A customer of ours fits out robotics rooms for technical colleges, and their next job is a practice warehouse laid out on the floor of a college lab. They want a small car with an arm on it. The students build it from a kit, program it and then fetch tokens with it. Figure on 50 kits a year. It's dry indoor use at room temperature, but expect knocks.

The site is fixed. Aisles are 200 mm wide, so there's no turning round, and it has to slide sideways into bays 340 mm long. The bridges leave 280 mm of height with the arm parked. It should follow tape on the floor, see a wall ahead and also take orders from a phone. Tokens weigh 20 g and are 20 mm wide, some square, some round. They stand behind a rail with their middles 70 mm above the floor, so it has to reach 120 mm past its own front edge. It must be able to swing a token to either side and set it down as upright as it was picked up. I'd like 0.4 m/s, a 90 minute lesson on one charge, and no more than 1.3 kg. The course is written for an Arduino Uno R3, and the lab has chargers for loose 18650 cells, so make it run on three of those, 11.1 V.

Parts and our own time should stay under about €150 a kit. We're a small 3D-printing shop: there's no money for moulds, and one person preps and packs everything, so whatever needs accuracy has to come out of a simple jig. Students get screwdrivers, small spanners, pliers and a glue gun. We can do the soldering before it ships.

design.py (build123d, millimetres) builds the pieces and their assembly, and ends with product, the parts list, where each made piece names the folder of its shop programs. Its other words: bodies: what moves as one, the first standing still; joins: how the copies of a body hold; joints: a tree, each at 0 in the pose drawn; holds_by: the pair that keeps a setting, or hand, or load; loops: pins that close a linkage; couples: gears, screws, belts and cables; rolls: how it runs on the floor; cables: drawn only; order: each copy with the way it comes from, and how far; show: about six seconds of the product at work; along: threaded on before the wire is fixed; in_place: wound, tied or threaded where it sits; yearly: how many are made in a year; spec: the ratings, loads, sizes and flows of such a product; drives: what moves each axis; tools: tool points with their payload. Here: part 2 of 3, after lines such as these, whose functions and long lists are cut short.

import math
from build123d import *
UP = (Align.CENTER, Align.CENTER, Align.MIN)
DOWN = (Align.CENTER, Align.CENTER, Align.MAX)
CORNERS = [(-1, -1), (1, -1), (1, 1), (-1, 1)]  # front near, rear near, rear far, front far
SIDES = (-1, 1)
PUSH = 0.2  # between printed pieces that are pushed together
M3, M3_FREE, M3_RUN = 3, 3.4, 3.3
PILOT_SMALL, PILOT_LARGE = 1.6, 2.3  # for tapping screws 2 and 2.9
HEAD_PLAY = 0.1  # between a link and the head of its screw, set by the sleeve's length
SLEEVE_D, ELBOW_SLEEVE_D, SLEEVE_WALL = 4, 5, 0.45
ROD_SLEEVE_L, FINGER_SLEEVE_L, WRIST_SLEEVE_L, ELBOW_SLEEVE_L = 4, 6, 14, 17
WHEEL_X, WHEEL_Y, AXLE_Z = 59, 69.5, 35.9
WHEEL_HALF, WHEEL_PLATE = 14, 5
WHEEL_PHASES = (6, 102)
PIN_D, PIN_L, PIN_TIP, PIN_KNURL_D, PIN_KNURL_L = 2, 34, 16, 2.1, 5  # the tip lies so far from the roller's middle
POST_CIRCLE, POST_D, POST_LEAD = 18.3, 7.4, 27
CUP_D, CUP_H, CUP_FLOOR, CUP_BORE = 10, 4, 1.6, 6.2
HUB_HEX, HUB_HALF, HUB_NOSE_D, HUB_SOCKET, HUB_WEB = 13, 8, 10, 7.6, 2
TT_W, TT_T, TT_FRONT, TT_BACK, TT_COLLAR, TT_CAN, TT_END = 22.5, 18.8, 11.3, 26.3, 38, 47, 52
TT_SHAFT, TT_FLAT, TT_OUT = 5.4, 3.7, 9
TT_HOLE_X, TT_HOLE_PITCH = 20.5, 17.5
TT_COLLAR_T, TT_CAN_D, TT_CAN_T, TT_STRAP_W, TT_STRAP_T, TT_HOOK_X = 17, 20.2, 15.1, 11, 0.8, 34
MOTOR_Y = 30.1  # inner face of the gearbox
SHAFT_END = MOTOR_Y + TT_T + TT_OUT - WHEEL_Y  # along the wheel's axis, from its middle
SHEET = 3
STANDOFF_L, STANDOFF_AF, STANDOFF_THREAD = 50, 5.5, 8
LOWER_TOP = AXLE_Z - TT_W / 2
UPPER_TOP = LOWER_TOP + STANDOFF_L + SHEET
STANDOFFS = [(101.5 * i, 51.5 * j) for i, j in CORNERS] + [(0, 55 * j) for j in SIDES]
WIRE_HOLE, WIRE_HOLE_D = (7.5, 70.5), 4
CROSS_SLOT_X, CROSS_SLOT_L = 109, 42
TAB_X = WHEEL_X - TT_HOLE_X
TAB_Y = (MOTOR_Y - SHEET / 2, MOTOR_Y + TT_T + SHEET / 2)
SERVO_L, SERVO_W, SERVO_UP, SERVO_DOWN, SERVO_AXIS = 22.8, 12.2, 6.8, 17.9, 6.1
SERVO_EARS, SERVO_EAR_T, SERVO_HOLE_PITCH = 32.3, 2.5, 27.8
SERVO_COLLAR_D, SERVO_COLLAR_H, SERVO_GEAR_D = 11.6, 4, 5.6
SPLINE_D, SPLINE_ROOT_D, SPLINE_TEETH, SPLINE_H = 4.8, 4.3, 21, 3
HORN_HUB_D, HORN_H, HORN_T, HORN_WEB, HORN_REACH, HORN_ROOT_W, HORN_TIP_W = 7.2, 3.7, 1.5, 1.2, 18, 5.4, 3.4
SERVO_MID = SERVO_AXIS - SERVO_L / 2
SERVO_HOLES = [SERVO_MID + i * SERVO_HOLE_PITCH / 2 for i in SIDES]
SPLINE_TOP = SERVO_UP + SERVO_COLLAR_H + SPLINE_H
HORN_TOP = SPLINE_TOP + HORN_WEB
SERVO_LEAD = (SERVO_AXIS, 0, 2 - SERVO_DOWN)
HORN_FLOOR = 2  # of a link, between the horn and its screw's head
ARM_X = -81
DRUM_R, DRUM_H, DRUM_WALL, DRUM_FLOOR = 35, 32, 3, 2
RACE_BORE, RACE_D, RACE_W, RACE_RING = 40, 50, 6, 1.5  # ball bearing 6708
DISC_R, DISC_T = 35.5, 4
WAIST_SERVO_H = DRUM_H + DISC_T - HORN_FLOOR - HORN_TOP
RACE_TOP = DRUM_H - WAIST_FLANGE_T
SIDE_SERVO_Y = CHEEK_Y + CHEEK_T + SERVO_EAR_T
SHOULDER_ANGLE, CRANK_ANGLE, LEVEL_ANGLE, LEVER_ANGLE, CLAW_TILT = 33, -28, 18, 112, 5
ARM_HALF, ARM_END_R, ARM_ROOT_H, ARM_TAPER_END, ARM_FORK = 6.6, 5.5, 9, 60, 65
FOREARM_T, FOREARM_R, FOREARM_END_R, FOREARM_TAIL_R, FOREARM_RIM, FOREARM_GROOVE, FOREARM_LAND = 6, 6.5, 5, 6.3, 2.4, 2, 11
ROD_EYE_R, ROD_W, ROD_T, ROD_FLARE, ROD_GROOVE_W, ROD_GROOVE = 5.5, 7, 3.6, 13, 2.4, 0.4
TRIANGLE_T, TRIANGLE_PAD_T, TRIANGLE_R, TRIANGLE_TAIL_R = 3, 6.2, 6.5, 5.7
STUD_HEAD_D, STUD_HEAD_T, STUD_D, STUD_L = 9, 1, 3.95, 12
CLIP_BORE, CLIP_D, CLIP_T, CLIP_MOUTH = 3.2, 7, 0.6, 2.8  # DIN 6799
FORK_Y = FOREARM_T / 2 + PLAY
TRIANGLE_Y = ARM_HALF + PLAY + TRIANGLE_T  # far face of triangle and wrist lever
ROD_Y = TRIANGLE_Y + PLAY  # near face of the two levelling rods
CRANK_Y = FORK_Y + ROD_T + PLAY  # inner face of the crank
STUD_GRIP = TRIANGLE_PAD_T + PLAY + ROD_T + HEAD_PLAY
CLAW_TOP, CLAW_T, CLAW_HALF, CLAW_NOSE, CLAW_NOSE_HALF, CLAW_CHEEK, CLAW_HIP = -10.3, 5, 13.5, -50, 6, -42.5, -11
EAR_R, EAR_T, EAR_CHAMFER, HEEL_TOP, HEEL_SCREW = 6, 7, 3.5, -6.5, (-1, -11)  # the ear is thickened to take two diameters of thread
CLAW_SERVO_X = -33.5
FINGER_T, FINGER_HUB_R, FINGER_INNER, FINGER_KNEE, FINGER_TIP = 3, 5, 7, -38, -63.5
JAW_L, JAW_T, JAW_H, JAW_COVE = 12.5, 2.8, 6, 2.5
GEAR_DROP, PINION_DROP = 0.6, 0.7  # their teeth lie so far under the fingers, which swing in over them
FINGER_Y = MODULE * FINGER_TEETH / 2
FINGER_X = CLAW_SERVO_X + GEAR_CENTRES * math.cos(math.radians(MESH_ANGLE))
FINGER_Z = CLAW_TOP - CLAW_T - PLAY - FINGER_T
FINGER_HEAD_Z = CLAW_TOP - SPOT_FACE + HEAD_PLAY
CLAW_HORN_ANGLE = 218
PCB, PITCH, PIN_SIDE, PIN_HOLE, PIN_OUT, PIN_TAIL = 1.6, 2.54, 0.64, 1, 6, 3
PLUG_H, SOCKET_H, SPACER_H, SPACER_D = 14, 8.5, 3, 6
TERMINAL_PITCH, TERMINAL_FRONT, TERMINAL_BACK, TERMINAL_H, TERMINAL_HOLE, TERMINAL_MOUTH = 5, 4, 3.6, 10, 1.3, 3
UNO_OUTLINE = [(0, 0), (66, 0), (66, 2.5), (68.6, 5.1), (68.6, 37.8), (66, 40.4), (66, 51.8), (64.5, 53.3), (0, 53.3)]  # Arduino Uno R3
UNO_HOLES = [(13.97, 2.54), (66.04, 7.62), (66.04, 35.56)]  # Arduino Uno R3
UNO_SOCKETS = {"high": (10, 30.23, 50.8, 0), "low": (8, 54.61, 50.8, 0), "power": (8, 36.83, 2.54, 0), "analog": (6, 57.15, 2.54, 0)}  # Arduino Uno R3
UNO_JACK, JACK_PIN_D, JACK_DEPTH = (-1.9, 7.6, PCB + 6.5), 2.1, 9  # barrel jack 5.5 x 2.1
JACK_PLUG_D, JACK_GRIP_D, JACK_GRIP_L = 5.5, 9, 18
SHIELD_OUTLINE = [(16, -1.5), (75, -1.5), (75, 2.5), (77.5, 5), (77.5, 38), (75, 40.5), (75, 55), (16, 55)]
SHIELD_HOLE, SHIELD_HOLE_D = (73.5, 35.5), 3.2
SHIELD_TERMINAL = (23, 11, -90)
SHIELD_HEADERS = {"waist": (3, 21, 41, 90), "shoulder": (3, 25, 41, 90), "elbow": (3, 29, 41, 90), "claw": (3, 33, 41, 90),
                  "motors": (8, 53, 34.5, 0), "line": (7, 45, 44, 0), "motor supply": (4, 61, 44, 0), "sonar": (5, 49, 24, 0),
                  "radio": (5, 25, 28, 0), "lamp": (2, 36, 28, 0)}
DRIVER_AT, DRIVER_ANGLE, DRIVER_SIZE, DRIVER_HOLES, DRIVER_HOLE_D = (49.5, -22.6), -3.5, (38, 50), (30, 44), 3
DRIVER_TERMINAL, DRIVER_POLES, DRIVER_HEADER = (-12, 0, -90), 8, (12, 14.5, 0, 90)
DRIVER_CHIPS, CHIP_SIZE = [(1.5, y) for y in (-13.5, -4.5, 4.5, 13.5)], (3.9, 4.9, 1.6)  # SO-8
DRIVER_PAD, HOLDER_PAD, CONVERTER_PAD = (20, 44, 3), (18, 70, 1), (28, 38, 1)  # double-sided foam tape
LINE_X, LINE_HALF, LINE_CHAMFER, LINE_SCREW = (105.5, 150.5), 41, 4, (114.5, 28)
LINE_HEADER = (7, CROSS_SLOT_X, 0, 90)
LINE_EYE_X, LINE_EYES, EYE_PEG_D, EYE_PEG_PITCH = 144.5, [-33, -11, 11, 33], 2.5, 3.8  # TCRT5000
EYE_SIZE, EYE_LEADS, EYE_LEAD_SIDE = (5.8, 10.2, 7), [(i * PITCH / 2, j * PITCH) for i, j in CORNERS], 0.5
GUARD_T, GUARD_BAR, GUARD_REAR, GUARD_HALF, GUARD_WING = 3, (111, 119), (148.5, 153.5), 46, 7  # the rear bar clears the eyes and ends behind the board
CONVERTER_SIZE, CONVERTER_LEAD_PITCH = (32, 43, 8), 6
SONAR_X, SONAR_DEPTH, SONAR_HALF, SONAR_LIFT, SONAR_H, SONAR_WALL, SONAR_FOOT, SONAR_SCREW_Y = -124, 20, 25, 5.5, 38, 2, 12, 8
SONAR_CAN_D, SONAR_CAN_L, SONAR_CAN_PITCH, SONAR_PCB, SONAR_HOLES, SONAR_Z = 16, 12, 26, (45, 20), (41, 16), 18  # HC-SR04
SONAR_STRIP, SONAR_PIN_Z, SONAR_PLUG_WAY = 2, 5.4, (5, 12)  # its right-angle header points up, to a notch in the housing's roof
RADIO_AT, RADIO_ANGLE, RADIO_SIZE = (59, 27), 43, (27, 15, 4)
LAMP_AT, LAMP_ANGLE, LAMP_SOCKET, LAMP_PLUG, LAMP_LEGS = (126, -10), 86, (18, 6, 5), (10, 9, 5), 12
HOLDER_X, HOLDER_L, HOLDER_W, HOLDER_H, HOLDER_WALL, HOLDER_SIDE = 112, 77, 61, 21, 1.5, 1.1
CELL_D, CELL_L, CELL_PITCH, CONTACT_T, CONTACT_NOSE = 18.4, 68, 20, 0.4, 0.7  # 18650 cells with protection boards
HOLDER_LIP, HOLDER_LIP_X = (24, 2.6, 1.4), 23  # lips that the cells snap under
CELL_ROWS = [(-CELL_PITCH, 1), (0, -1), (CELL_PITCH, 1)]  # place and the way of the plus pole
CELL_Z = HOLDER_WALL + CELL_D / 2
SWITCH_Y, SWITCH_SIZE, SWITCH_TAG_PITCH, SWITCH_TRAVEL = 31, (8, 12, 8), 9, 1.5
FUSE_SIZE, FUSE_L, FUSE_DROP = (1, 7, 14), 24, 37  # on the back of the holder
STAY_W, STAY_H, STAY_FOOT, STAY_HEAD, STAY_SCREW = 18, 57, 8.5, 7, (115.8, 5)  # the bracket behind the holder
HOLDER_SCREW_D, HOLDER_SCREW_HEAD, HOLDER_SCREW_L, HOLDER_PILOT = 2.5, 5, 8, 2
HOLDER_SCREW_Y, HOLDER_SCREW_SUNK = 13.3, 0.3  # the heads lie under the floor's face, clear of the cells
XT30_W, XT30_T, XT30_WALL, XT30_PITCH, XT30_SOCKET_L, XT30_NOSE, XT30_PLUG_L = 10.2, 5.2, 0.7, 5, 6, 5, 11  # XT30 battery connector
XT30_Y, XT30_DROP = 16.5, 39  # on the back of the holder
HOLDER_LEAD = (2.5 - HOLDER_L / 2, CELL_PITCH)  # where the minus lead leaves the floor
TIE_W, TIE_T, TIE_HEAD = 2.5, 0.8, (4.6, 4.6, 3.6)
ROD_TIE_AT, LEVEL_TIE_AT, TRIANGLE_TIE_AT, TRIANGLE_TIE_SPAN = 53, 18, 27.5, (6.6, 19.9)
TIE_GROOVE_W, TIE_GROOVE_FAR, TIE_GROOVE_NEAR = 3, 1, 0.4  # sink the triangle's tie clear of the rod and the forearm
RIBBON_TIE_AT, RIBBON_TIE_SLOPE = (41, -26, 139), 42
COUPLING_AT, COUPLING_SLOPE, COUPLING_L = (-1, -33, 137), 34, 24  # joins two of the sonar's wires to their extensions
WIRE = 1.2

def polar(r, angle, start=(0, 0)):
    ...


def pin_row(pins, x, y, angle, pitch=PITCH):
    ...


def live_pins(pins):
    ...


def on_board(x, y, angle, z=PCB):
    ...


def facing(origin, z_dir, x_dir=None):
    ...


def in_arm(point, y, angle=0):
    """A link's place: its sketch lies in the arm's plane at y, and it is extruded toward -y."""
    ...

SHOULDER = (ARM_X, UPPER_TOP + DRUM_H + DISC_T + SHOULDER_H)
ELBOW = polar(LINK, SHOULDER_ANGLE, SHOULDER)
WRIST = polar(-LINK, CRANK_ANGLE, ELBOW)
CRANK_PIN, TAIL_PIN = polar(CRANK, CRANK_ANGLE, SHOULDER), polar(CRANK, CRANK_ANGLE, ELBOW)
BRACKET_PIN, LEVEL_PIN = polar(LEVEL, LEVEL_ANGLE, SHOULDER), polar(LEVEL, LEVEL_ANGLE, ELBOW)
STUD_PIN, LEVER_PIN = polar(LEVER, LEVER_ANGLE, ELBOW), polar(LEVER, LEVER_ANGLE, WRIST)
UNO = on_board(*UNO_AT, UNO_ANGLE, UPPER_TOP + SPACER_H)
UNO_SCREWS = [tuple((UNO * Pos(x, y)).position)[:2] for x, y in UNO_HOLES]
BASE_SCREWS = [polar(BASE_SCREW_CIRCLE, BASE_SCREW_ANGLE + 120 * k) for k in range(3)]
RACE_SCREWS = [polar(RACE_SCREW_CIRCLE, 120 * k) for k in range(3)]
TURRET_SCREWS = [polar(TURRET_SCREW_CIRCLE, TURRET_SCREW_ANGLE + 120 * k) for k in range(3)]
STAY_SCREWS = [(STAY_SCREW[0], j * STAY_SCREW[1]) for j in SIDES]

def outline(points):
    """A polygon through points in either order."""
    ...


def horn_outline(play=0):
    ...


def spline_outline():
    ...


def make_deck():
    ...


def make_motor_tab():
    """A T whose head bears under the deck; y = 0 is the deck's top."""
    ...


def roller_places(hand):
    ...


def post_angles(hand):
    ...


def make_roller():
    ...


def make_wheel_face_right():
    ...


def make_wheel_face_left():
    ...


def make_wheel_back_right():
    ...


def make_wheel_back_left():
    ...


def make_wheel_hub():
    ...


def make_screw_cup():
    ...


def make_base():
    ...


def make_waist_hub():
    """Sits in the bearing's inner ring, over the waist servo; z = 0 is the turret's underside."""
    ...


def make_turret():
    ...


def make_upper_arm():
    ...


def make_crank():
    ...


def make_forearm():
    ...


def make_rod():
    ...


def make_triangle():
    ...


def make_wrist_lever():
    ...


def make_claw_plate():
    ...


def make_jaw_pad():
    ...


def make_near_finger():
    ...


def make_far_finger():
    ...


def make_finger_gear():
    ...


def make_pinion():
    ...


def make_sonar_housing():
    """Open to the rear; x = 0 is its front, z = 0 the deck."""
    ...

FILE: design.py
def make_sensor_guard():
    """A frame under the line board, which takes a knock from the side or the rear before the board does."""
    with BuildPart() as guard:
        with BuildSketch():
            with Locations(((GUARD_BAR[0] + GUARD_REAR[1]) / 2, 0)):
                RectangleRounded(GUARD_REAR[1] - GUARD_BAR[0], 2 * GUARD_HALF, 2.5)
            with Locations(((GUARD_BAR[1] + GUARD_REAR[0]) / 2, 0)):
                RectangleRounded(GUARD_REAR[0] - GUARD_BAR[1], 2 * (GUARD_HALF - GUARD_WING), 2.5, mode=Mode.SUBTRACT)
            with Locations(*[(LINE_SCREW[0], j * LINE_SCREW[1]) for j in SIDES]):
                Circle(M3_FREE / 2, mode=Mode.SUBTRACT)
        extrude(amount=GUARD_T)
    return guard.part


def make_holder_bracket():
    """Stands on the upper deck; x = 0 is the back of the cell holder."""
    section = outline([(0, 0), (STAY_FOOT, 0), (STAY_HEAD, STAY_H), (0, STAY_H)])
    with BuildPart() as bracket:
        with BuildSketch(Plane.XZ):
            add(section)
        extrude(amount=STAY_W / 2, both=True)
        chamfer(bracket.edges().filter_by(Plane.XZ).sort_by(Axis.X)[-2:], 1)
        with Locations(*[facing((x - HOLDER_X, y, 0), (0, 0, -1)) for x, y in STAY_SCREWS]):
            Hole(PILOT_LARGE / 2, 8)
        with Locations(*[facing((0, 0, HOLDER_PAD[2] + HOLDER_W / 2 + j * HOLDER_SCREW_Y), (-1, 0, 0)) for j in SIDES]):
            Hole(HOLDER_PILOT / 2)
    return bracket.part


LINE_OUTLINE = [(x, j * y) for j in SIDES for x, y in [(LINE_X[1], LINE_HALF - LINE_CHAMFER), (LINE_X[1] - LINE_CHAMFER, LINE_HALF), (LINE_X[0], LINE_HALF)][::j]]


def bare_board(edge, holes):
    with BuildPart() as board:
        with BuildSketch():
            add(edge)
            for d, points in holes:
                with Locations(*points):
                    Circle(d / 2, mode=Mode.SUBTRACT)
        extrude(amount=PCB)
    return board.part


def make_shield():
    pins = [p for header in [*UNO_SOCKETS.values(), *SHIELD_HEADERS.values()] for p in pin_row(*header)]
    return bare_board(outline(SHIELD_OUTLINE), [(PIN_HOLE, pins), (TERMINAL_HOLE, pin_row(2, *SHIELD_TERMINAL, TERMINAL_PITCH)), (SHIELD_HOLE_D, [SHIELD_HOLE])])


def make_line_board():
    pegs = [p for y in LINE_EYES for p in pin_row(2, LINE_EYE_X, y, 0, EYE_PEG_PITCH)]
    leads = [(LINE_EYE_X + dx, y + dy) for y in LINE_EYES for dx, dy in EYE_LEADS]
    return bare_board(outline(LINE_OUTLINE), [(PIN_HOLE, pin_row(*LINE_HEADER) + leads), (EYE_PEG_D, pegs), (SHIELD_HOLE_D, [(LINE_SCREW[0], j * LINE_SCREW[1]) for j in SIDES])])


# Bought units

def make_line_eye():
    """TCRT5000, looking down; z = 0 is the line board's underside."""
    with BuildPart() as eye:
        Box(*EYE_SIZE, align=DOWN)
        with Locations(*pin_row(2, 0, 0, 0, EYE_PEG_PITCH)):
            Cylinder((EYE_PEG_D - PUSH) / 2, PCB, align=UP)
        with Locations(*EYE_LEADS):
            Box(EYE_LEAD_SIDE, EYE_LEAD_SIDE, PCB + 1, align=UP)
    return eye.part


def make_gearbox():
    with BuildPart() as box:
        with Locations(((TT_FRONT - TT_BACK) / 2, 0)):
            Box(TT_FRONT + TT_BACK, TT_W, TT_T, align=UP)
        fillet(box.edges().filter_by(Axis.Z).group_by(Axis.X)[-1], 5)
        with Locations((-(TT_BACK + TT_COLLAR) / 2, 0, TT_T / 2)):  # collar round the motor
            Box(TT_COLLAR - TT_BACK, TT_W - 1, TT_COLLAR_T)
        with Locations((-TT_HOOK_X, 0, TT_T / 2)):  # hooks for the strap
            Box(5, 4, TT_T)
        with Locations((TT_FRONT + 2.5, 0, TT_T / 2)):  # front lug
            Box(6, 5.4, 3)
            Hole(1.4)
        with Locations((0, 0, TT_T)):
            Cylinder(4.5, 0.8)
        with Locations((-11, 0)):  # locating peg
            Cylinder(2, 2, align=DOWN)
        with Locations(*[(-TT_HOLE_X, j * TT_HOLE_PITCH / 2) for j in SIDES]):
            Hole(1.55)
        Hole(TT_SHAFT / 2 + 0.05)
    return box.part


def motor_section(start, end):
    with BuildPart() as can:
        with BuildSketch(Plane.YZ.offset(-start)):
            with Locations((0, TT_T / 2)):
                Circle(TT_CAN_D / 2)
                Rectangle(TT_W, TT_CAN_T, mode=Mode.INTERSECT)
        extrude(amount=start - end)
    return can.part


def make_motor_can():
    return motor_section(TT_COLLAR, TT_CAN)


def make_motor_cap():
    body = motor_section(TT_CAN, TT_END - 1)
    with BuildPart() as cap:
        add(body)
        with Locations(facing((1 - TT_END, 0, TT_T / 2), (-1, 0, 0))):  # rear bearing
            Cylinder(4, 1, align=UP)
        with Locations(*[(2.5 - TT_END, j * (TT_STRAP_W / 2 + 1.5), (TT_T + TT_CAN_T) / 2 - 0.5) for j in SIDES]):  # solder tabs
            Box(2, 0.4, 3)
    return cap.part


def make_motor_strap():
    with BuildPart() as strap:
        with Locations((-TT_BACK - 1, 0, TT_T / 2)):
            Box(TT_END + TT_STRAP_T - TT_BACK - 1, TT_STRAP_W, TT_COLLAR_T + 2 * TT_STRAP_T, align=(Align.MAX, Align.CENTER, Align.CENTER))
            Box(TT_END - TT_BACK - 1, TT_W, TT_COLLAR_T, align=(Align.MAX, Align.CENTER, Align.CENTER), mode=Mode.SUBTRACT)
        with Locations((-TT_HOOK_X, 0, TT_T / 2)):
            Box(5.4, 4.4, 2 * TT_T, mode=Mode.SUBTRACT)
    return strap.part


def make_motor_shaft():
    with BuildPart() as shaft:
        with BuildSketch(Plane.XY.offset(-TT_OUT)):
            Circle(TT_SHAFT / 2)
            Rectangle(TT_FLAT, TT_SHAFT, mode=Mode.INTERSECT)
        extrude(amount=TT_T + 2 * TT_OUT)
        Cylinder(TT_SHAFT / 2, TT_T, align=UP)
        with Locations((0, 0, TT_T + TT_OUT)):
            Hole(PILOT_SMALL / 2, 8)
    return shaft.part


def make_servo_case():
    with BuildPart() as case:
        with BuildSketch(Plane.XY.offset(-SERVO_DOWN)):
            with Locations((SERVO_MID, 0)):
                RectangleRounded(SERVO_L, SERVO_W, 0.8)
        extrude(amount=SERVO_DOWN + SERVO_UP)
        with BuildSketch(Plane.XY.offset(4 - SERVO_DOWN), Plane.XY.offset(-2)):  # seams between floor, middle and lid
            with Locations((SERVO_MID, 0)):
                Rectangle(SERVO_EARS, SERVO_EARS)
                RectangleRounded(SERVO_L - 0.5, SERVO_W - 0.5, 0.6, mode=Mode.SUBTRACT)
        extrude(amount=0.25, mode=Mode.SUBTRACT)
        with BuildSketch():
            with Locations((SERVO_MID, 0)):
                RectangleRounded(SERVO_EARS, SERVO_W, 0.8)
            with Locations(*[(x, 0) for x in SERVO_HOLES]):
                Circle(1.1, mode=Mode.SUBTRACT)
        extrude(amount=SERVO_EAR_T)
        with BuildSketch(Plane.XY.offset(SERVO_UP)):
            Circle(SERVO_COLLAR_D / 2)
            with Locations((-SERVO_COLLAR_D / 2 - 0.8, 0)):
                Circle(SERVO_GEAR_D / 2)
        extrude(amount=SERVO_COLLAR_H)
        with Locations((0, 0, SERVO_UP + SERVO_COLLAR_H)):
            Hole(SPLINE_D / 2 + 0.05, SPLINE_H)
        with Locations(SERVO_LEAD):
            Box(3, 3 * WIRE + 0.6, WIRE + 0.6, mode=Mode.SUBTRACT)
        with Locations(*[(SERVO_MID + i * (SERVO_L / 2 - 2), j * (SERVO_W / 2 - 2), -SERVO_DOWN) for i, j in CORNERS]):  # heads of the case screws
            Cylinder(1.3, 0.6, align=UP, mode=Mode.SUBTRACT)
    return case.part


def make_servo_output():
    teeth = spline_outline()
    with BuildPart() as output:
        with BuildSketch(Plane.XY.offset(SPLINE_TOP)):
            add(teeth)
        extrude(amount=-SPLINE_H)
        with Locations((0, 0, SPLINE_TOP - SPLINE_H)):
            Cylinder(SPLINE_D / 2, SPLINE_H, align=DOWN)
        with Locations((0, 0, SPLINE_TOP)):
            Hole(PILOT_SMALL / 2, 5.5)
    return output.part


def make_servo_horn():
    arm, teeth = horn_outline(), spline_outline()
    with BuildPart() as horn:
        with BuildSketch(Plane.XY.offset(HORN_TOP)):
            add(arm)
            with Locations(*[(x, 0) for x in range(8, HORN_REACH, 2)]):
                Circle(0.5, mode=Mode.SUBTRACT)
        extrude(amount=-HORN_T)
        with Locations((0, 0, HORN_TOP)):
            Cylinder(HORN_HUB_D / 2, HORN_H, align=DOWN)
        with BuildSketch(Plane.XY.offset(SPLINE_TOP)):
            add(teeth)
        extrude(amount=-HORN_H, mode=Mode.SUBTRACT)
        Hole(1.1)
    return horn.part


def make_uno():
    edge = outline(UNO_OUTLINE)
    with BuildPart() as uno:
        with BuildSketch():
            add(edge)
            with Locations(*UNO_HOLES, (15.24, 50.8)):
                Circle(1.6, mode=Mode.SUBTRACT)
        extrude(amount=PCB)
        for x, y, size in [(1.8, 38.1, (16, 12, 10.9)), (4.4, 7.6, (12.6, 9, 10.9)), (46.4, 16.4, (35, 9.5, 7)), (18.5, 27, (4.5, 11, 3.5)), (6, 49.5, (6, 6, 3.5))]:  # USB-B, jack, processor, crystal, reset
            with Locations((x, y, PCB)):
                Box(*size, align=UP)
        with Locations((18, 9, PCB), (25, 9, PCB)):
            Cylinder(3.1, 5.5, align=UP)
        with Locations((-6.2, 38.1, PCB + 5.5)):
            Box(16, 8.5, 7.8, mode=Mode.SUBTRACT)
        with Locations(facing(UNO_JACK, (-1, 0, 0))):
            Hole(3.1, JACK_DEPTH)
            Cylinder(JACK_PIN_D / 2, JACK_DEPTH, align=DOWN)
        for pins, x, y, angle in UNO_SOCKETS.values():
            with Locations((x, y, PCB)):
                Box(pins * PITCH, PITCH, SOCKET_H, align=UP)
            with Locations(*[(*p, PCB + SOCKET_H) for p in pin_row(pins, x, y, angle)]):
                Box(PIN_SIDE, PIN_SIDE, PIN_OUT + 0.5, align=DOWN, mode=Mode.SUBTRACT)
    return uno.part


def make_jack_plug():
    """In the frame of the jack's mouth."""
    with BuildPart() as plug:
        Cylinder(JACK_GRIP_D / 2, JACK_GRIP_L, align=UP)
        chamfer(plug.edges().group_by(Axis.Z)[-1], 1.5)
        Cylinder(JACK_PLUG_D / 2, JACK_DEPTH, align=DOWN)
        Cylinder(JACK_PIN_D / 2, JACK_DEPTH, align=DOWN, mode=Mode.SUBTRACT)
    return plug.part


def xt30_outline(inset):
    """Square at plus and round at minus."""
    wide, thick = XT30_W - 2 * inset, XT30_T - 2 * inset
    with BuildSketch() as sketch:
        SlotOverall(wide, thick)
        Rectangle(wide / 2, thick, align=(Align.MIN, Align.CENTER))
    return sketch.sketch


def make_battery_socket():
    body, nose = xt30_outline(0), xt30_outline(XT30_WALL)
    with BuildPart() as socket:
        extrude(body, XT30_SOCKET_L)
        extrude(nose, XT30_SOCKET_L + XT30_NOSE)
    return socket.part


def make_battery_plug():
    body, nose = xt30_outline(0), xt30_outline(XT30_WALL)
    with BuildPart() as plug:
        extrude(body, XT30_PLUG_L)
        extrude(nose, XT30_NOSE, mode=Mode.SUBTRACT)
    return plug.part


def make_coupling():
    """Two pairs of jumper ends, plugged together along x."""
    with BuildPart() as coupling:
        Box(COUPLING_L, PITCH, 2 * PITCH)
        with Locations(*[(0, 0, j * PITCH / 2) for j in SIDES]):
            Box(COUPLING_L, 1.7, 1.7, mode=Mode.SUBTRACT)
        with BuildSketch(Plane.YZ):  # the seam between them
            Rectangle(2 * PITCH, 3 * PITCH)
            Rectangle(PITCH - 0.4, 2 * PITCH - 0.4, mode=Mode.SUBTRACT)
        extrude(amount=0.15, both=True, mode=Mode.SUBTRACT)
    return coupling.part


def make_header(pins):
    with BuildPart() as header:
        Box(pins * PITCH, PITCH, PITCH, align=UP)
        with Locations(*[(*p, -PIN_TAIL) for p in live_pins(pins)]):
            Box(PIN_SIDE, PIN_SIDE, PIN_TAIL + PITCH + PIN_OUT, align=UP)
    return header.part


def make_plug(pins):
    """A jumper housing, in the frame of the header that it sits on."""
    row = live_pins(pins)
    with BuildPart() as plug:
        with Locations((0, 0, PITCH)):
            Box(pins * PITCH, PITCH, PLUG_H, align=UP)
        with Locations(*[(*p, PITCH) for p in row]):
            Box(PIN_SIDE, PIN_SIDE, PIN_OUT + 0.5, align=UP, mode=Mode.SUBTRACT)
        with Locations(*[(*p, PITCH + PLUG_H) for p in row]):
            Box(1.7, 1.7, 3, align=DOWN, mode=Mode.SUBTRACT)
    return plug.part


def make_terminal(poles):
    """Wires enter from -y."""
    row = pin_row(poles, 0, 0, 0, TERMINAL_PITCH)
    section = outline([(-TERMINAL_FRONT, 0), (TERMINAL_BACK, 0), (TERMINAL_BACK, 5), (2.4, TERMINAL_H), (-2.6, TERMINAL_H), (-TERMINAL_FRONT, 6)])
    with BuildPart() as terminal:
        with BuildSketch(Plane.YZ):
            add(section)
        extrude(amount=poles * TERMINAL_PITCH / 2, both=True)
        with Locations(*row):
            Cylinder(0.5, PIN_TAIL, align=DOWN)
        with Locations(*[(x, -TERMINAL_FRONT, TERMINAL_MOUTH) for x, y in row]):
            Box(3.2, 2 * TERMINAL_FRONT + 2, 3.2, mode=Mode.SUBTRACT)
        with Locations(*[(x, y, TERMINAL_H) for x, y in row]):  # wells of the screws
            Hole(1.8, 2)
            Box(0.7, 3.4, 2.8, align=DOWN, mode=Mode.SUBTRACT)
    return terminal.part


def make_motor_board():
    pins = [(PIN_HOLE, pin_row(*DRIVER_HEADER)), (TERMINAL_HOLE, pin_row(DRIVER_POLES, *DRIVER_TERMINAL, TERMINAL_PITCH))]
    corners = [(i * DRIVER_HOLES[0] / 2, j * DRIVER_HOLES[1] / 2) for i, j in CORNERS]
    with BuildSketch() as edge:
        RectangleRounded(*DRIVER_SIZE, 2)
    board = bare_board(edge.sketch, [*pins, (DRIVER_HOLE_D, corners)])
    with BuildPart() as module:
        add(board)
        with Locations(*[(x + dx, y + dy, PCB) for x, y in DRIVER_CHIPS for dx, dy in ((-6.5, 0), (6, -1.5), (6, 1.5), (8.5, 0))]):  # capacitors and resistors
            Box(1.25, 2, 0.8, align=UP)
    return module.part


def make_bridge_chip():
    with BuildPart() as chip:
        Box(*CHIP_SIZE, align=UP)
        chamfer(chip.faces().sort_by(Axis.Z)[-1].edges(), 0.3)
        with Locations(*pin_row(4, 0, 0, 90, PITCH / 2)):
            Box(6, 0.4, 0.8, align=UP)
    return chip.part


def make_converter():
    """In its shrink sleeve; the leads leave it at both ends, in at +y and out at -y."""
    with BuildPart() as module:
        Box(*CONVERTER_SIZE, align=UP)
        fillet(module.edges().filter_by(Axis.Y), 1.5)
    return module.part


SONAR_HEADER = facing((0, PITCH - SONAR_PCB[1] / 2, SONAR_PIN_Z), (0, -1, 0), (1, 0, 0))


def make_sonar():
    """HC-SR04: the board's front is z = 0, the cans point to -z."""
    with BuildPart() as sonar:
        Box(*SONAR_PCB, PCB, align=UP)
        with Locations(*[(i * SONAR_HOLES[0] / 2, j * SONAR_HOLES[1] / 2) for i, j in CORNERS]):
            Hole(1.1)
        with Locations(*[(i * SONAR_CAN_PITCH / 2, 0) for i in SIDES]):
            Cylinder(SONAR_CAN_D / 2, SONAR_CAN_L, align=DOWN)
            with Locations((0, 0, -SONAR_CAN_L)):
                Cylinder(SONAR_CAN_D / 2 - 1.5, 1, align=UP, mode=Mode.SUBTRACT)
        with Locations((0, SONAR_STRIP - SONAR_PCB[1] / 2, PCB)):  # right-angle header
            Box(4 * PITCH, PITCH, PITCH, align=UP)
            with Locations(*pin_row(4, 0, 0, 0)):
                Box(PIN_SIDE, PIN_SIDE, SONAR_PIN_Z + PIN_SIDE / 2 - PCB, align=UP)
        with Locations(*[SONAR_HEADER * Pos(*p, PITCH - SONAR_STRIP) for p in pin_row(4, 0, 0, 0)]):
            Box(PIN_SIDE, PIN_SIDE, SONAR_STRIP + PIN_OUT, align=UP)
    return sonar.part


RADIO_HEADER = facing((-PITCH, 0, RADIO_SIZE[2] / 2), (1, 0, 0), (0, 1, 0))


def make_radio():
    """HC-06 in its sleeve; the pins leave it at x = 0."""
    with BuildPart() as radio:
        Box(*RADIO_SIZE, align=(Align.MAX, Align.CENTER, Align.MIN))
        fillet(radio.edges().filter_by(Axis.X), 1.2)
        with Locations(*[RADIO_HEADER * Pos(*p) for p in pin_row(4, 0, 0, 0)]):
            Box(PIN_SIDE, PIN_SIDE, PITCH + PIN_OUT, align=UP)
    return radio.part


def lamp_legs():
    with BuildPart() as legs:
        with Locations(*[(-5, j * PITCH / 2, LAMP_SOCKET[2] / 2) for j in SIDES]):
            Box(LAMP_LEGS + 5, 0.5, 0.5, align=(Align.MIN, Align.CENTER, Align.CENTER))
    return legs.part


def make_lamp():
    legs = lamp_legs()
    with BuildPart() as lamp:
        with Locations(facing((LAMP_LEGS, 0, LAMP_SOCKET[2] / 2), (1, 0, 0))):
            Cylinder(2.5, 6, align=UP)
            with Locations((0, 0, 6)):
                Sphere(2.5, arc_size1=0, align=UP)
        add(legs)
    return lamp.part


def make_lamp_socket():
    legs = lamp_legs()
    with BuildPart() as socket:
        Box(*LAMP_SOCKET, align=(Align.MAX, Align.CENTER, Align.MIN))
        chamfer(socket.edges().filter_by(Axis.X), 0.6)
        with Locations((-LAMP_SOCKET[0], 0, LAMP_SOCKET[2] / 2)):
            Box(8, 4, 3, mode=Mode.SUBTRACT)
        add(legs, mode=Mode.SUBTRACT)
    return socket.part


def make_lamp_plug():
    with BuildPart() as plug:
        with Locations((-LAMP_SOCKET[0], 0, 0)):
            Box(*LAMP_PLUG, align=(Align.MAX, Align.CENTER, Align.MIN))
        fillet(plug.edges().filter_by(Axis.X), 1.5)
        with Locations((-LAMP_SOCKET[0], 0, LAMP_SOCKET[2] / 2)):
            Box(8, 4, 3)
        with Locations(*[(-LAMP_SOCKET[0] - LAMP_PLUG[0], j * PITCH / 2, LAMP_SOCKET[2] / 2) for j in SIDES]):
            Box(6, 1.7, 1.7, mode=Mode.SUBTRACT)
    return plug.part


def holder_rivets():
    return [facing((i * HOLDER_L / 2, y, CELL_Z), (i, 0, 0)) for y, way in CELL_ROWS for i in SIDES]


def make_cell_holder():
    """Cells along x, open to +z."""
    with BuildPart() as tray:
        Box(HOLDER_L, HOLDER_W, HOLDER_H, align=UP)
        fillet(tray.edges().filter_by(Axis.X).group_by(Axis.Z)[-1], 4)
        with BuildSketch(Plane.XY.offset(HOLDER_WALL)):
            Rectangle(HOLDER_L - 2 * HOLDER_WALL, HOLDER_W - 2 * HOLDER_SIDE)
        extrude(amount=HOLDER_H, mode=Mode.SUBTRACT)
        with Locations(*[(0, j * CELL_PITCH / 2, HOLDER_WALL) for j in SIDES]):
            Box(HOLDER_L - 2, 1.2, 8, align=UP)
        with Locations(*[(i * HOLDER_LIP_X, j * CELL_PITCH / 2, HOLDER_WALL) for i, j in CORNERS]):
            Box(HOLDER_LIP[0], 1.2, CELL_D / 2 + 4, align=UP)
        with Locations(*[(i * HOLDER_LIP_X, j * y, CELL_Z + 3.2) for i, j in CORNERS for y in (CELL_PITCH / 2, 1.5 * CELL_PITCH)]):
            Box(*HOLDER_LIP, align=UP)
        Box(HOLDER_L, HOLDER_W, HOLDER_H, align=UP, mode=Mode.INTERSECT)
        with Locations((0, 0, HOLDER_H)):  # room for fingers
            Box(20, 2 * HOLDER_W, 12, mode=Mode.SUBTRACT)
        with Locations(*holder_rivets()):
            CounterBoreHole(1.5, 4.5, 0.5, HOLDER_WALL)
        with Locations(*[(i * HOLDER_L / 2, j * CELL_PITCH / 2, CELL_Z) for i, j in CORNERS]):  # slits for the links
            Box(2 * HOLDER_WALL, 1.2, 8, mode=Mode.SUBTRACT)
        with Locations((*HOLDER_LEAD, HOLDER_WALL)):
            Hole(0.95, HOLDER_WALL)
        with Locations(*[(0, j * HOLDER_SCREW_Y, HOLDER_WALL - HOLDER_SCREW_SUNK) for j in SIDES]):
            CounterSinkHole(HOLDER_SCREW_D / 2 + 0.1, HOLDER_SCREW_HEAD / 2, HOLDER_WALL, 90)
            Cylinder(HOLDER_SCREW_HEAD / 2, HOLDER_SCREW_SUNK, align=UP, mode=Mode.SUBTRACT)
    return tray.part


def make_cell_contacts():
    wall = HOLDER_L / 2 - HOLDER_WALL
    free = 2 * (wall - CONTACT_T) - CONTACT_NOSE - CELL_L + 0.3
    coil = Helix(pitch=free / 3, height=free, radius=5.5, cone_angle=-18)
    with BuildPart() as spring:
        with BuildSketch(Plane(coil @ 0, z_dir=coil % 0)):
            Circle(0.35)
        sweep(path=coil, is_frenet=True)
    with BuildPart() as contacts:
        with Locations(*holder_rivets()):
            with Locations((0, 0, -HOLDER_WALL)):
                Box(13, 13, CONTACT_T, align=DOWN)
                Cylinder(1.5, HOLDER_WALL, align=UP)
            with Locations((0, 0, -0.5)):
                Cylinder(3, 0.8, align=UP)
            Cylinder(1.1, 1.6, mode=Mode.SUBTRACT)
        with Locations(*[facing((way * (wall - CONTACT_T), y, CELL_Z), (-way, 0, 0)) for y, way in CELL_ROWS]):
            Cylinder(3, CONTACT_NOSE, align=UP)
        with Locations(*[(i * (wall - CONTACT_T / 2), i * CELL_PITCH / 2, CELL_Z + 2) for i in SIDES]):  # links that put the cells in series
            Box(CONTACT_T, CELL_PITCH - 12, 3)
        with Locations(*[facing((-way * (wall - CONTACT_T + 0.05), y, CELL_Z), (way, 0, 0)) for y, way in CELL_ROWS]):
            add(spring.part)
    return contacts.part


def make_cell():
    with BuildPart() as cell:
        Cylinder(CELL_D / 2, CELL_L - 1.2, align=UP)
        chamfer(cell.edges().filter_by(GeomType.CIRCLE), 0.4)
        Cylinder(3.3, CELL_L, align=UP)
    return cell.part


def make_switch_body():
    with BuildPart() as body:
        Box(*SWITCH_SIZE, align=DOWN)
        Hole(2.55, 2 + SWITCH_TRAVEL)
        with Locations(*[(0, j * SWITCH_TAG_PITCH / 2, -SWITCH_SIZE[2]) for j in SIDES]):
            Box(2, 0.4, 3, align=DOWN)
    return body.part


def make_switch_button():
    with BuildPart() as button:
        with Locations((0, 0, -2)):
            Cylinder(2.5, 4, align=UP)
        chamfer(button.faces().sort_by(Axis.Z)[-1].edges(), 0.5)
    return button.part


def make_fuse():
    with BuildPart() as fuse:
        Box(*FUSE_SIZE, align=(Align.MIN, Align.CENTER, Align.CENTER))
        with Locations((FUSE_SIZE[0], 0, 0)):  # nickel tabs
            Box(0.2, 4, FUSE_L, align=(Align.MAX, Align.CENTER, Align.CENTER))
    return fuse.part


def make_pad(size):
    with BuildPart() as pad:
        Box(*size, align=UP)
    return pad.part

def make_tie(wide, high):
    """A cable tie about x, drawn round a section wide in y and high in z, with its head on top."""
    with BuildPart() as tie:
        with BuildSketch(Plane.YZ):
            RectangleRounded(wide + 2 * TIE_T, high + 2 * TIE_T, TIE_T)
            Rectangle(wide, high, mode=Mode.SUBTRACT)
        extrude(amount=TIE_W / 2, both=True)
        with BuildSketch(Plane.XY.offset(high / 2 + TIE_T / 2)):
            RectangleRounded(min(TIE_HEAD[0], wide + 1), TIE_HEAD[1], 1, rotation=90)
        extrude(amount=TIE_HEAD[2])
        with Locations((0, 0, high / 2 + TIE_T)):  # the slot for the tail
            Box(TIE_W + 0.4, 2 * TIE_T + 0.6, TIE_HEAD[2], align=UP, mode=Mode.SUBTRACT)
    return tie.part


# Standard fasteners

PAN_HEADS = {3: (5.6, 2.4), 4: (8, 3.1)}
TAPPING_HEADS = {2: (3.8, 1.66), 2.9: (5.5, 2.41)}
FLANGE_HEAD = (6, 0.5)
NUTS = {3: (5.5, 2.4, 4), 4: (7, 3.2, 5)}


def make_screw(d, length, tapping=False):
    head_d, head_h = (TAPPING_HEADS if tapping else PAN_HEADS)[d]
    tip_r, tip_l = (0.1 * d, 0.8 * d) if tapping else (0.38 * d, 0.12 * d)
    with BuildPart() as screw:
        with BuildSketch(Plane.XZ):
            with BuildLine():
                Polyline((0.3 * head_d, head_h), (0, head_h), (0, -length), (tip_r, -length), (d / 2, tip_l - length), (d / 2, 0), (head_d / 2, 0), (head_d / 2, 0.45 * head_h))
                TangentArc((head_d / 2, 0.45 * head_h), (0.3 * head_d, head_h), tangent=(0, 1))
            make_face()
        revolve(axis=Axis.Z)
        with Locations((0, 0, head_h), Pos(0, 0, head_h) * Rot(0, 0, 90)):
            Box(0.52 * head_d, 0.12 * head_d, 0.6 * head_h, align=DOWN, mode=Mode.SUBTRACT)
    return screw.part


def make_flange_screw(d, length):
    plain = make_screw(d, length, True)
    with BuildPart() as screw:
        add(plain)
        Cylinder(FLANGE_HEAD[0] / 2, FLANGE_HEAD[1], align=UP)
    return screw.part


def make_holder_screw():
    r, head, length = HOLDER_SCREW_D / 2, HOLDER_SCREW_HEAD / 2, HOLDER_SCREW_L
    section = outline([(0, 0), (head, 0), (r, r - head), (r, 1.2 * HOLDER_SCREW_D - length), (0.1, -length), (0, -length)])
    with BuildPart() as screw:
        with BuildSketch(Plane.XZ):
            add(section)
        revolve(axis=Axis.Z)
        with Locations(Rot(0, 0, 0), Rot(0, 0, 90)):
            Box(head, 0.25 * head, r, align=DOWN, mode=Mode.SUBTRACT)
    return screw.part


def make_sleeve(d, length):
    with BuildPart() as sleeve:
        Cylinder(d / 2, length, align=DOWN)
        Hole(d / 2 - SLEEVE_WALL)
    return sleeve.part


def make_race_inner():
    with BuildPart() as ring:
        Cylinder(RACE_BORE / 2 + RACE_RING, RACE_W, align=DOWN)
        Hole(RACE_BORE / 2)
        chamfer(ring.edges().filter_by(GeomType.CIRCLE).sort_by(SortBy.RADIUS)[:2], 0.3)
    return ring.part


def make_race_outer():
    """With the balls and their shields."""
    with BuildPart() as ring:
        Cylinder(RACE_D / 2, RACE_W, align=DOWN)
        chamfer(ring.edges().filter_by(GeomType.CIRCLE), 0.3)
        with Locations((0, 0, 0), (0, 0, -RACE_W)):
            Cylinder(RACE_D / 2 - RACE_RING, 0.6, mode=Mode.SUBTRACT)
        Hole(RACE_BORE / 2 + RACE_RING + 0.02)
    return ring.part


def make_lock_nut(d):
    flats, height, whole = NUTS[d]
    with BuildPart() as nut:
        with BuildSketch():
            RegularPolygon(flats / 2, 6, major_radius=False)
        extrude(amount=height)
        Cylinder(0.46 * flats, whole, align=UP)
        Hole(d / 2)
    return nut.part


def make_standoff():
    with BuildPart() as standoff:
        Cylinder(0.59 * STANDOFF_AF, STANDOFF_L, align=UP)
        chamfer(standoff.edges().filter_by(GeomType.CIRCLE), 0.08 * STANDOFF_AF)
        with BuildSketch():
            RegularPolygon(STANDOFF_AF / 2, 6, major_radius=False, rotation=30)
        extrude(amount=STANDOFF_L, mode=Mode.INTERSECT)
        with Locations((0, 0, 0), (0, 0, STANDOFF_L - STANDOFF_THREAD)):
            Cylinder(M3 / 2, STANDOFF_THREAD, align=UP, mode=Mode.SUBTRACT)
    return standoff.part


def make_spacer():
    with BuildPart() as spacer:
        Cylinder(SPACER_D / 2, SPACER_H, align=UP)
        Hole(1.6)
    return spacer.part


def make_roller_pin():
    """z = 0 is its plain tip."""
    with BuildPart() as pin:
        Cylinder(PIN_D / 2, PIN_L, align=DOWN)
        chamfer(pin.edges().group_by(Axis.Z)[-1], 0.3)
        with Locations((0, 0, -PIN_L)):
            Cylinder(PIN_KNURL_D / 2, PIN_KNURL_L, align=UP)
    return pin.part


def make_stud():
    with BuildPart() as stud:
        Cylinder(STUD_HEAD_D / 2, STUD_HEAD_T, align=UP)
        Cylinder(STUD_D / 2, STUD_L, align=DOWN)
        ends = stud.faces().sort_by(Axis.Z)
        chamfer(ends[0].edges() + ends[-1].edges(), 0.3)
        with BuildSketch(Plane.XY.offset(-STUD_GRIP)):  # groove for the clip
            Circle(STUD_D)
            Circle(CLIP_BORE / 2, mode=Mode.SUBTRACT)
        extrude(amount=-CLIP_T - 0.05, mode=Mode.SUBTRACT)
    return stud.part


def make_clip():
    with BuildPart() as clip:
        with BuildSketch():
            Circle(CLIP_D / 2)
            Circle(CLIP_BORE / 2, mode=Mode.SUBTRACT)
            Rectangle(CLIP_D, CLIP_MOUTH, align=(Align.MIN, Align.CENTER), mode=Mode.SUBTRACT)
        extrude(amount=CLIP_T)
    return clip.part


# Places

FLIP = Rot(180, 0, 0)
X, Y, Z = (1, 0, 0), (0, 1, 0), (0, 0, 1)
HANDS = [i * j for i, j in CORNERS]
MOTORS = [facing((i * WHEEL_X, j * MOTOR_Y, AXLE_Z), (0, j, 0), (i, 0, 0)) for i, j in CORNERS]
WHEELS = [facing((i * WHEEL_X, j * WHEEL_Y, AXLE_Z), (0, j, 0), (-j, 0, 0)) * Rot(0, 0, WHEEL_PHASES[i * j < 0]) for i, j in CORNERS]
ROLLER_PLACES = [wheel * place for wheel, hand in zip(WHEELS, HANDS) for place in roller_places(hand)]
CUPS = [wheel * Pos(*polar(POST_CIRCLE, angle), WHEEL_HALF) for wheel, hand in zip(WHEELS, HANDS) for angle in post_angles(hand)]
MOTOR_BOLTS = [facing((i * TAB_X, j * MOTOR_Y, AXLE_Z + k * TT_HOLE_PITCH / 2), (0, j, 0), X) for i, j in CORNERS for k in SIDES]
CLAW = Pos(WRIST[0], 0, WRIST[1]) * Rot(0, CLAW_TILT, 0)
SERVOS = [Pos(ARM_X, 0, UPPER_TOP + WAIST_SERVO_H), facing((ARM_X, SIDE_SERVO_Y, SHOULDER[1]), (0, -1, 0), Z),
          facing((ARM_X, -SIDE_SERVO_Y, SHOULDER[1]), Y, Z), CLAW * facing((CLAW_SERVO_X, 0, CLAW_TOP + SERVO_EAR_T), (0, 0, -1), (-1, 0, 0))]
HORNS = [servo * Rot(0, 0, angle) for servo, angle in zip(SERVOS, (0, SHOULDER_ANGLE - 90, 90 - CRANK_ANGLE, 180 - CLAW_HORN_ANGLE))]
EAR_SCREWS = [SERVOS[0] * Pos(x, 0, SERVO_EAR_T) for x in SERVO_HOLES] + [servo * Pos(x, 0, 0) * FLIP for servo in SERVOS[1:] for x in SERVO_HOLES]
UPPER_ROD = in_arm(STUD_PIN, ROD_Y, CRANK_ANGLE + 180) * FLIP
LEVEL_ROD = in_arm(BRACKET_PIN, ROD_Y + ROD_T, SHOULDER_ANGLE)
ROD_HEAD_Y = ROD_Y + ROD_T + HEAD_PLAY
# Each pivot's place is the underside of its screw's head, where its sleeve begins
ROD_PIVOTS = [in_arm(CRANK_PIN, HEAD_PLAY - FORK_Y) * FLIP, in_arm(TAIL_PIN, -FORK_Y - ROD_T - HEAD_PLAY), in_arm(BRACKET_PIN, ROD_Y - HEAD_PLAY),
              in_arm(LEVEL_PIN, ROD_HEAD_Y) * FLIP, in_arm(LEVER_PIN, ROD_HEAD_Y) * FLIP]
ELBOW_PIVOT, WRIST_PIVOT = in_arm(ELBOW, -ARM_HALF), in_arm(WRIST, TRIANGLE_Y) * FLIP
FINGER_PIVOTS = [CLAW * Pos(FINGER_X, j * FINGER_Y, FINGER_HEAD_Z) for j in SIDES]
JAWS = CLAW * Pos(0, 0, FINGER_Z + (FINGER_T + JAW_H) / 2)
TURRET, RACE = Pos(ARM_X, 0, UPPER_TOP + DRUM_H), Pos(ARM_X, 0, UPPER_TOP + RACE_TOP)
JACK = UNO * facing(UNO_JACK, (-1, 0, 0), Y)
SHIELD = UNO * Pos(0, 0, PCB + SOCKET_H + PITCH)
DRIVER = on_board(*DRIVER_AT, DRIVER_ANGLE, UPPER_TOP + DRIVER_PAD[2])
LINE_Z = LOWER_TOP - SHEET - SPACER_H - PCB
LINE_SCREWS = [(LINE_SCREW[0], j * LINE_SCREW[1]) for j in SIDES]
CONVERTER = Pos(0, 0, LOWER_TOP + CONVERTER_PAD[2])
SONAR = facing((SONAR_X + SONAR_CAN_L, 0, LOWER_TOP + SONAR_Z), X, (0, -1, 0))
RADIO = on_board(*RADIO_AT, RADIO_ANGLE, UPPER_TOP)
LAMP = on_board(*LAMP_AT, LAMP_ANGLE, UPPER_TOP)
HOLDER_TOP = UPPER_TOP + HOLDER_PAD[2] + HOLDER_W
HOLDER = facing((HOLDER_X, 0, HOLDER_TOP - HOLDER_W / 2), (-1, 0, 0), Y)
SWITCH = Pos(HOLDER_X + SWITCH_SIZE[0] / 2, SWITCH_Y, HOLDER_TOP - 2)
FUSE = Pos(HOLDER_X, SWITCH_Y - SWITCH_TAG_PITCH / 2, HOLDER_TOP - FUSE_DROP)
XT30 = facing((HOLDER_X + XT30_T / 2, XT30_Y, HOLDER_TOP - XT30_DROP), Z, Y)
SHIELD_TERMINAL_PLACE, DRIVER_TERMINAL_PLACE = SHIELD * on_board(*SHIELD_TERMINAL), DRIVER * on_board(*DRIVER_TERMINAL)
# Every header and plug by its name: (pins, place)
STACK = {name: (pins, SHIELD * on_board(*spot, 0) * FLIP) for name, (pins, *spot) in UNO_SOCKETS.items()}
TOPS = {name: (pins, SHIELD * on_board(*spot)) for name, (pins, *spot) in SHIELD_HEADERS.items()}
ENDS = {"motor board": (DRIVER_HEADER[0], DRIVER * on_board(*DRIVER_HEADER[1:])), "line board": (LINE_HEADER[0], on_board(*LINE_HEADER[1:], LINE_Z + PCB))}
HEADERS = STACK | TOPS | ENDS
PLUGS = TOPS | ENDS | {"sonar module": (4, SONAR * SONAR_HEADER), "radio module": (4, RADIO * RADIO_HEADER)}
LEAD_ROOM = WIRE + 0.2  # in a tie, for the claw's lead
ROD_TIE = (ROD_T + 0.4, ROD_W + LEAD_ROOM)
ROD_TIES = [UPPER_ROD * Pos(ROD_TIE_AT, LEAD_ROOM / 2, ROD_TIE[0] / 2) * Rot(-90, 0, 0), LEVEL_ROD * Pos(LEVEL_TIE_AT, -LEAD_ROOM / 2, ROD_T - ROD_TIE[0] / 2) * Rot(90, 0, 0)]
TRIANGLE_TIE = (TRIANGLE_PAD_T - TIE_GROOVE_FAR - TIE_GROOVE_NEAR, TRIANGLE_TIE_SPAN[1] - TRIANGLE_TIE_SPAN[0] + LEAD_ROOM)
TRIANGLE_TIE_PLACE = in_arm(ELBOW, TRIANGLE_Y) * Pos(TRIANGLE_TIE_AT, TRIANGLE_TIE_SPAN[0] + TRIANGLE_TIE[1] / 2, TIE_GROOVE_FAR + TRIANGLE_TIE[0] / 2) * Rot(-90, 0, 0)
RIBBON_TIE, RIBBON_TIE_PLACE = (5 * WIRE + 0.2, LEAD_ROOM), Pos(*RIBBON_TIE_AT) * Rot(0, RIBBON_TIE_SLOPE, 0)
COUPLING = Pos(*COUPLING_AT) * Rot(0, -COUPLING_SLOPE, 0)
DECK_TIE = (2 * WIRE_HOLE[0] - math.sqrt(WIRE_HOLE_D ** 2 - TIE_W ** 2), SHEET + LEAD_ROOM)
DECK_TIES = [facing((0, j * WIRE_HOLE[1], LOWER_TOP - SHEET + DECK_TIE[1] / 2), (0, 0, -1), Y) for j in SIDES]


def strips(table, make, pins):
    shape = make(pins)
    return [place * shape for count, place in table.values() if count == pins]


if __name__ == "__main__":
    deck, tab, standoff, spacer = make_deck(), make_motor_tab(), make_standoff(), make_spacer()
    gearbox, can, cap, strap, shaft = make_gearbox(), make_motor_can(), make_motor_cap(), make_motor_strap(), make_motor_shaft()
    face_right, face_left, back_right, back_left = make_wheel_face_right(), make_wheel_face_left(), make_wheel_back_right(), make_wheel_back_left()
    hub, cup, roller, roller_pin = make_wheel_hub(), make_screw_cup(), make_roller(), make_roller_pin()
    case, output, horn, rod, cell = make_servo_case(), make_servo_output(), make_servo_horn(), make_rod(), make_cell()
    m3 = {length: make_screw(3, length) for length in (8, 10, 12, 14, 20, 25, 30)}
    lock_nut, flange_screw, holder_screw, jaw_pad = make_lock_nut(3), make_flange_screw(2, 6.5), make_holder_screw(), make_jaw_pad()
    rod_sleeve, finger_sleeve = make_sleeve(SLEEVE_D, ROD_SLEEVE_L), make_sleeve(SLEEVE_D, FINGER_SLEEVE_L)
    tapping = {size: make_screw(*size, True) for size in ((2, 6), (2, 6.5), (2, 8), (2.9, 9.5), (2.9, 25))}
    rod_tie, deck_tie, chip, line_eye = make_tie(*ROD_TIE), make_tie(*DECK_TIE), make_bridge_chip(), make_line_eye()
    assembly = Compound(children=[
        *[Pos(0, 0, top - SHEET) * deck for top in (LOWER_TOP, UPPER_TOP)],  # Deck
        *[Pos(x, y, LOWER_TOP) * standoff for x, y in STANDOFFS],  # Standoff
        *[place * m3[8] for x, y in STANDOFFS for place in (Pos(x, y, LOWER_TOP - SHEET) * FLIP, Pos(x, y, UPPER_TOP))],  # Deck screw
        *[facing((i * TAB_X, j * (y - SHEET / 2), LOWER_TOP), (0, j, 0), (-j, 0, 0)) * tab for i, j in CORNERS for y in TAB_Y],  # Motor tab
        *[place * gearbox for place in MOTORS],  # Gearbox
        *[place * can for place in MOTORS],  # Motor can
        *[place * cap for place in MOTORS],  # Motor end cap
        *[place * strap for place in MOTORS],  # Motor strap
        *[place * Pos(0, 0, MOTOR_Y - WHEEL_Y) * shaft for place in WHEELS],  # Motor shaft
        *[place * Pos(0, 0, TT_T + SHEET) * m3[30] for place in MOTOR_BOLTS],  # Motor screw
        *[place * Pos(0, 0, -SHEET) * FLIP * lock_nut for place in MOTOR_BOLTS],  # Motor nut
        *[place * face_right for place in WHEELS[0::2]],  # Wheel face right
        *[place * face_left for place in WHEELS[1::2]],  # Wheel face left
        *[place * back_right for place in WHEELS[0::2]],  # Wheel back right
        *[place * back_left for place in WHEELS[1::2]],  # Wheel back left
        *[place * hub for place in WHEELS],  # Wheel hub
        *[place * Pos(0, 0, SHAFT_END + HUB_WEB) * tapping[2, 8] for place in WHEELS],  # Hub screw
        *[place * cup for place in CUPS],  # Screw cup
        *[place * Pos(0, 0, CUP_FLOOR) * tapping[2.9, 25] for place in CUPS],  # Wheel screw
        *[place * roller for place in ROLLER_PLACES],  # Roller
        *[place * Pos(0, 0, PIN_TIP) * roller_pin for place in ROLLER_PLACES],  # Roller pin
        Pos(ARM_X, 0, UPPER_TOP) * make_base(),  # Base-1
        *[Pos(ARM_X + x, y, UPPER_TOP - SHEET) * FLIP * tapping[2.9, 9.5] for x, y in BASE_SCREWS],  # Base screw
        RACE * make_race_outer(),  # Bearing outer ring-1
        RACE * make_race_inner(),  # Bearing inner ring-1
        *[RACE * Pos(x, y) * flange_screw for x, y in RACE_SCREWS],  # Bearing screw
        TURRET * make_waist_hub(),  # Waist hub-1
        TURRET * make_turret(),  # Turret-1
        *[TURRET * Pos(x, y, DISC_T) * tapping[2, 8] for x, y in TURRET_SCREWS],  # Turret screw
        *[place * case for place in SERVOS],  # Servo case
        *[place * output for place in HORNS],  # Servo output
        *[place * horn for place in HORNS],  # Servo horn
        *[place * tapping[2, 6.5] for place in EAR_SCREWS],  # Servo screw
        HORNS[0] * Pos(0, 0, HORN_TOP) * tapping[2, 6],  # Waist screw-1
        HORNS[1] * Pos(0, 0, HORN_TOP + HORN_FLOOR) * tapping[2, 8],  # Horn screw-1
        HORNS[3] * Pos(0, 0, HORN_TOP) * tapping[2, 6],  # Pinion screw-1
        in_arm(SHOULDER, 0, SHOULDER_ANGLE) * make_upper_arm(),  # Upper arm-1
        in_arm(SHOULDER, -CRANK_Y, CRANK_ANGLE) * make_crank(),  # Crank-1
        in_arm(ELBOW, FOREARM_T / 2, CRANK_ANGLE + 180) * make_forearm(),  # Forearm-1
        in_arm(ELBOW, TRIANGLE_Y) * make_triangle(),  # Triangle-1
        *[place * rod for place in (in_arm(CRANK_PIN, -FORK_Y, SHOULDER_ANGLE), LEVEL_ROD, UPPER_ROD)],  # Rod
        ELBOW_PIVOT * make_sleeve(ELBOW_SLEEVE_D, ELBOW_SLEEVE_L),  # Elbow sleeve-1
        ELBOW_PIVOT * make_screw(4, 25),  # Elbow screw-1
        ELBOW_PIVOT * Pos(0, 0, -ELBOW_SLEEVE_L) * FLIP * make_lock_nut(4),  # Elbow nut-1
        *[place * rod_sleeve for place in ROD_PIVOTS],  # Rod sleeve
        *[place * m3[10] for place in ROD_PIVOTS[:4]],  # Pivot screw
        in_arm(STUD_PIN, TRIANGLE_Y - TRIANGLE_PAD_T) * make_stud(),  # Nylon stud-1
        in_arm(STUD_PIN, ROD_HEAD_Y, -90) * FLIP * make_clip(),  # Stud clip-1
        in_arm(WRIST, TRIANGLE_Y, -CLAW_TILT) * make_wrist_lever(),  # Wrist lever-1
        ROD_PIVOTS[4] * m3[12],  # Lever screw-1
        in_arm(WRIST, TRIANGLE_Y, -CLAW_TILT) * Pos(*HEEL_SCREW) * FLIP * m3[14],  # Heel screw-1
        WRIST_PIVOT * make_sleeve(SLEEVE_D, WRIST_SLEEVE_L),  # Wrist sleeve-1
        WRIST_PIVOT * m3[20],  # Wrist screw-1
        CLAW * make_claw_plate(),  # Claw plate-1
        CLAW * Pos(FINGER_X, -FINGER_Y, FINGER_Z) * make_near_finger(),  # Near finger-1
        CLAW * Pos(FINGER_X, FINGER_Y, FINGER_Z) * make_far_finger(),  # Far finger-1
        CLAW * Pos(FINGER_X, -FINGER_Y, FINGER_Z) * make_finger_gear(),  # Finger gear-1
        CLAW * Pos(CLAW_SERVO_X, 0, FINGER_Z - PINION_DROP) * make_pinion(),  # Pinion-1
        *[place * jaw_pad for place in (JAWS * FLIP, JAWS)],  # Jaw pad
        *[place * finger_sleeve for place in FINGER_PIVOTS],  # Finger sleeve
        FINGER_PIVOTS[0] * m3[14],  # Gear screw-1
        FINGER_PIVOTS[1] * m3[14],  # Finger screw-1
        CLAW * Pos(FINGER_X, FINGER_Y, FINGER_Z) * FLIP * lock_nut,  # Lock nut-1
        UNO * make_uno(),  # Uno-1
        JACK * make_jack_plug(),  # Jack plug-1
        SHIELD * make_shield(),  # Shield-1
        SHIELD_TERMINAL_PLACE * make_terminal(2),  # Supply terminal-1
        CONVERTER * make_converter(),  # Converter-1
        Pos(0, 0, LOWER_TOP) * make_pad(CONVERTER_PAD),  # Converter tape-1
        *[Pos(x, y, z) * spacer for holes, z in ((UNO_SCREWS, UPPER_TOP), (LINE_SCREWS, LINE_Z + PCB)) for x, y in holes],  # Spacer
        *[Pos(x, y, UPPER_TOP + SPACER_H + PCB) * m3[14] for x, y in UNO_SCREWS],  # Board screw
        *[place * lock_nut for place in [Pos(x, y, UPPER_TOP - SHEET) * FLIP for x, y in UNO_SCREWS] + [Pos(x, y, LOWER_TOP) for x, y in LINE_SCREWS]],  # Board nut
        DRIVER * make_motor_board(),  # Motor board-1
        *[DRIVER * Pos(x, y, PCB) * chip for x, y in DRIVER_CHIPS],  # Bridge chip
        DRIVER_TERMINAL_PLACE * make_terminal(DRIVER_POLES),  # Motor terminal-1
        DRIVER * Pos(1, 0, -DRIVER_PAD[2]) * make_pad(DRIVER_PAD),  # Board tape-1
        Pos(0, 0, LINE_Z) * make_line_board(),  # Line board-1
        *[Pos(LINE_EYE_X, y, LINE_Z) * line_eye for y in LINE_EYES],  # Line eye
        Pos(0, 0, LINE_Z - GUARD_T) * make_sensor_guard(),  # Sensor guard-1
        *[Pos(x, y, LINE_Z - GUARD_T) * FLIP * m3[25] for x, y in LINE_SCREWS],  # Sensor screw
        Pos(SONAR_X, 0, LOWER_TOP) * make_sonar_housing(),  # Sonar housing-1
        SONAR * make_sonar(),  # Sonar-1
        *[SONAR * Pos(j * SONAR_HOLES[0] / 2, j * SONAR_HOLES[1] / 2, PCB) * tapping[2, 6] for j in SIDES],  # Sonar screw
        *[Pos(-CROSS_SLOT_X, j * SONAR_SCREW_Y, LOWER_TOP - SHEET) * FLIP * tapping[2.9, 9.5] for j in SIDES],  # Housing screw
        RADIO * make_radio(),  # Radio-1
        LAMP * make_lamp(),  # Lamp-1
        LAMP * make_lamp_socket(),  # Lamp socket-1
        LAMP * make_lamp_plug(),  # Lamp plug-1
        Pos(HOLDER_X - HOLDER_H / 2, 0, UPPER_TOP) * make_pad(HOLDER_PAD),  # Holder tape-1
        HOLDER * make_cell_holder(),  # Cell holder-1
        Pos(HOLDER_X, 0, UPPER_TOP) * make_holder_bracket(),  # Holder bracket-1
        *[HOLDER * Pos(0, j * HOLDER_SCREW_Y, HOLDER_WALL - HOLDER_SCREW_SUNK) * holder_screw for j in SIDES],  # Holder screw
        *[Pos(x, y, UPPER_TOP - SHEET) * FLIP * tapping[2.9, 9.5] for x, y in STAY_SCREWS],  # Bracket screw
        HOLDER * make_cell_contacts(),  # Cell contacts-1
        *[HOLDER * facing((way * (HOLDER_L / 2 - HOLDER_WALL - CONTACT_T - CONTACT_NOSE - CELL_L), y, CELL_Z), (way, 0, 0)) * cell for y, way in CELL_ROWS],  # Cell
        SWITCH * make_switch_body(),  # Switch body-1
        SWITCH * make_switch_button(),  # Switch button-1
        FUSE * make_fuse(),  # Fuse-1
        XT30 * make_battery_socket(),  # Battery socket-1
        XT30 * Pos(0, 0, XT30_SOCKET_L) * make_battery_plug(),  # Battery plug-1
        *strips(HEADERS, make_header, 2),  # Header 2 pins
        *strips(HEADERS, make_header, 3),  # Header 3 pins
        *strips(HEADERS, make_header, 4),  # Header 4 pins
        *strips(HEADERS, make_header, 5),  # Header 5 pins
        *strips(HEADERS, make_header, 6),  # Header 6 pins
        *strips(HEADERS, make_header, 7),  # Header 7 pins
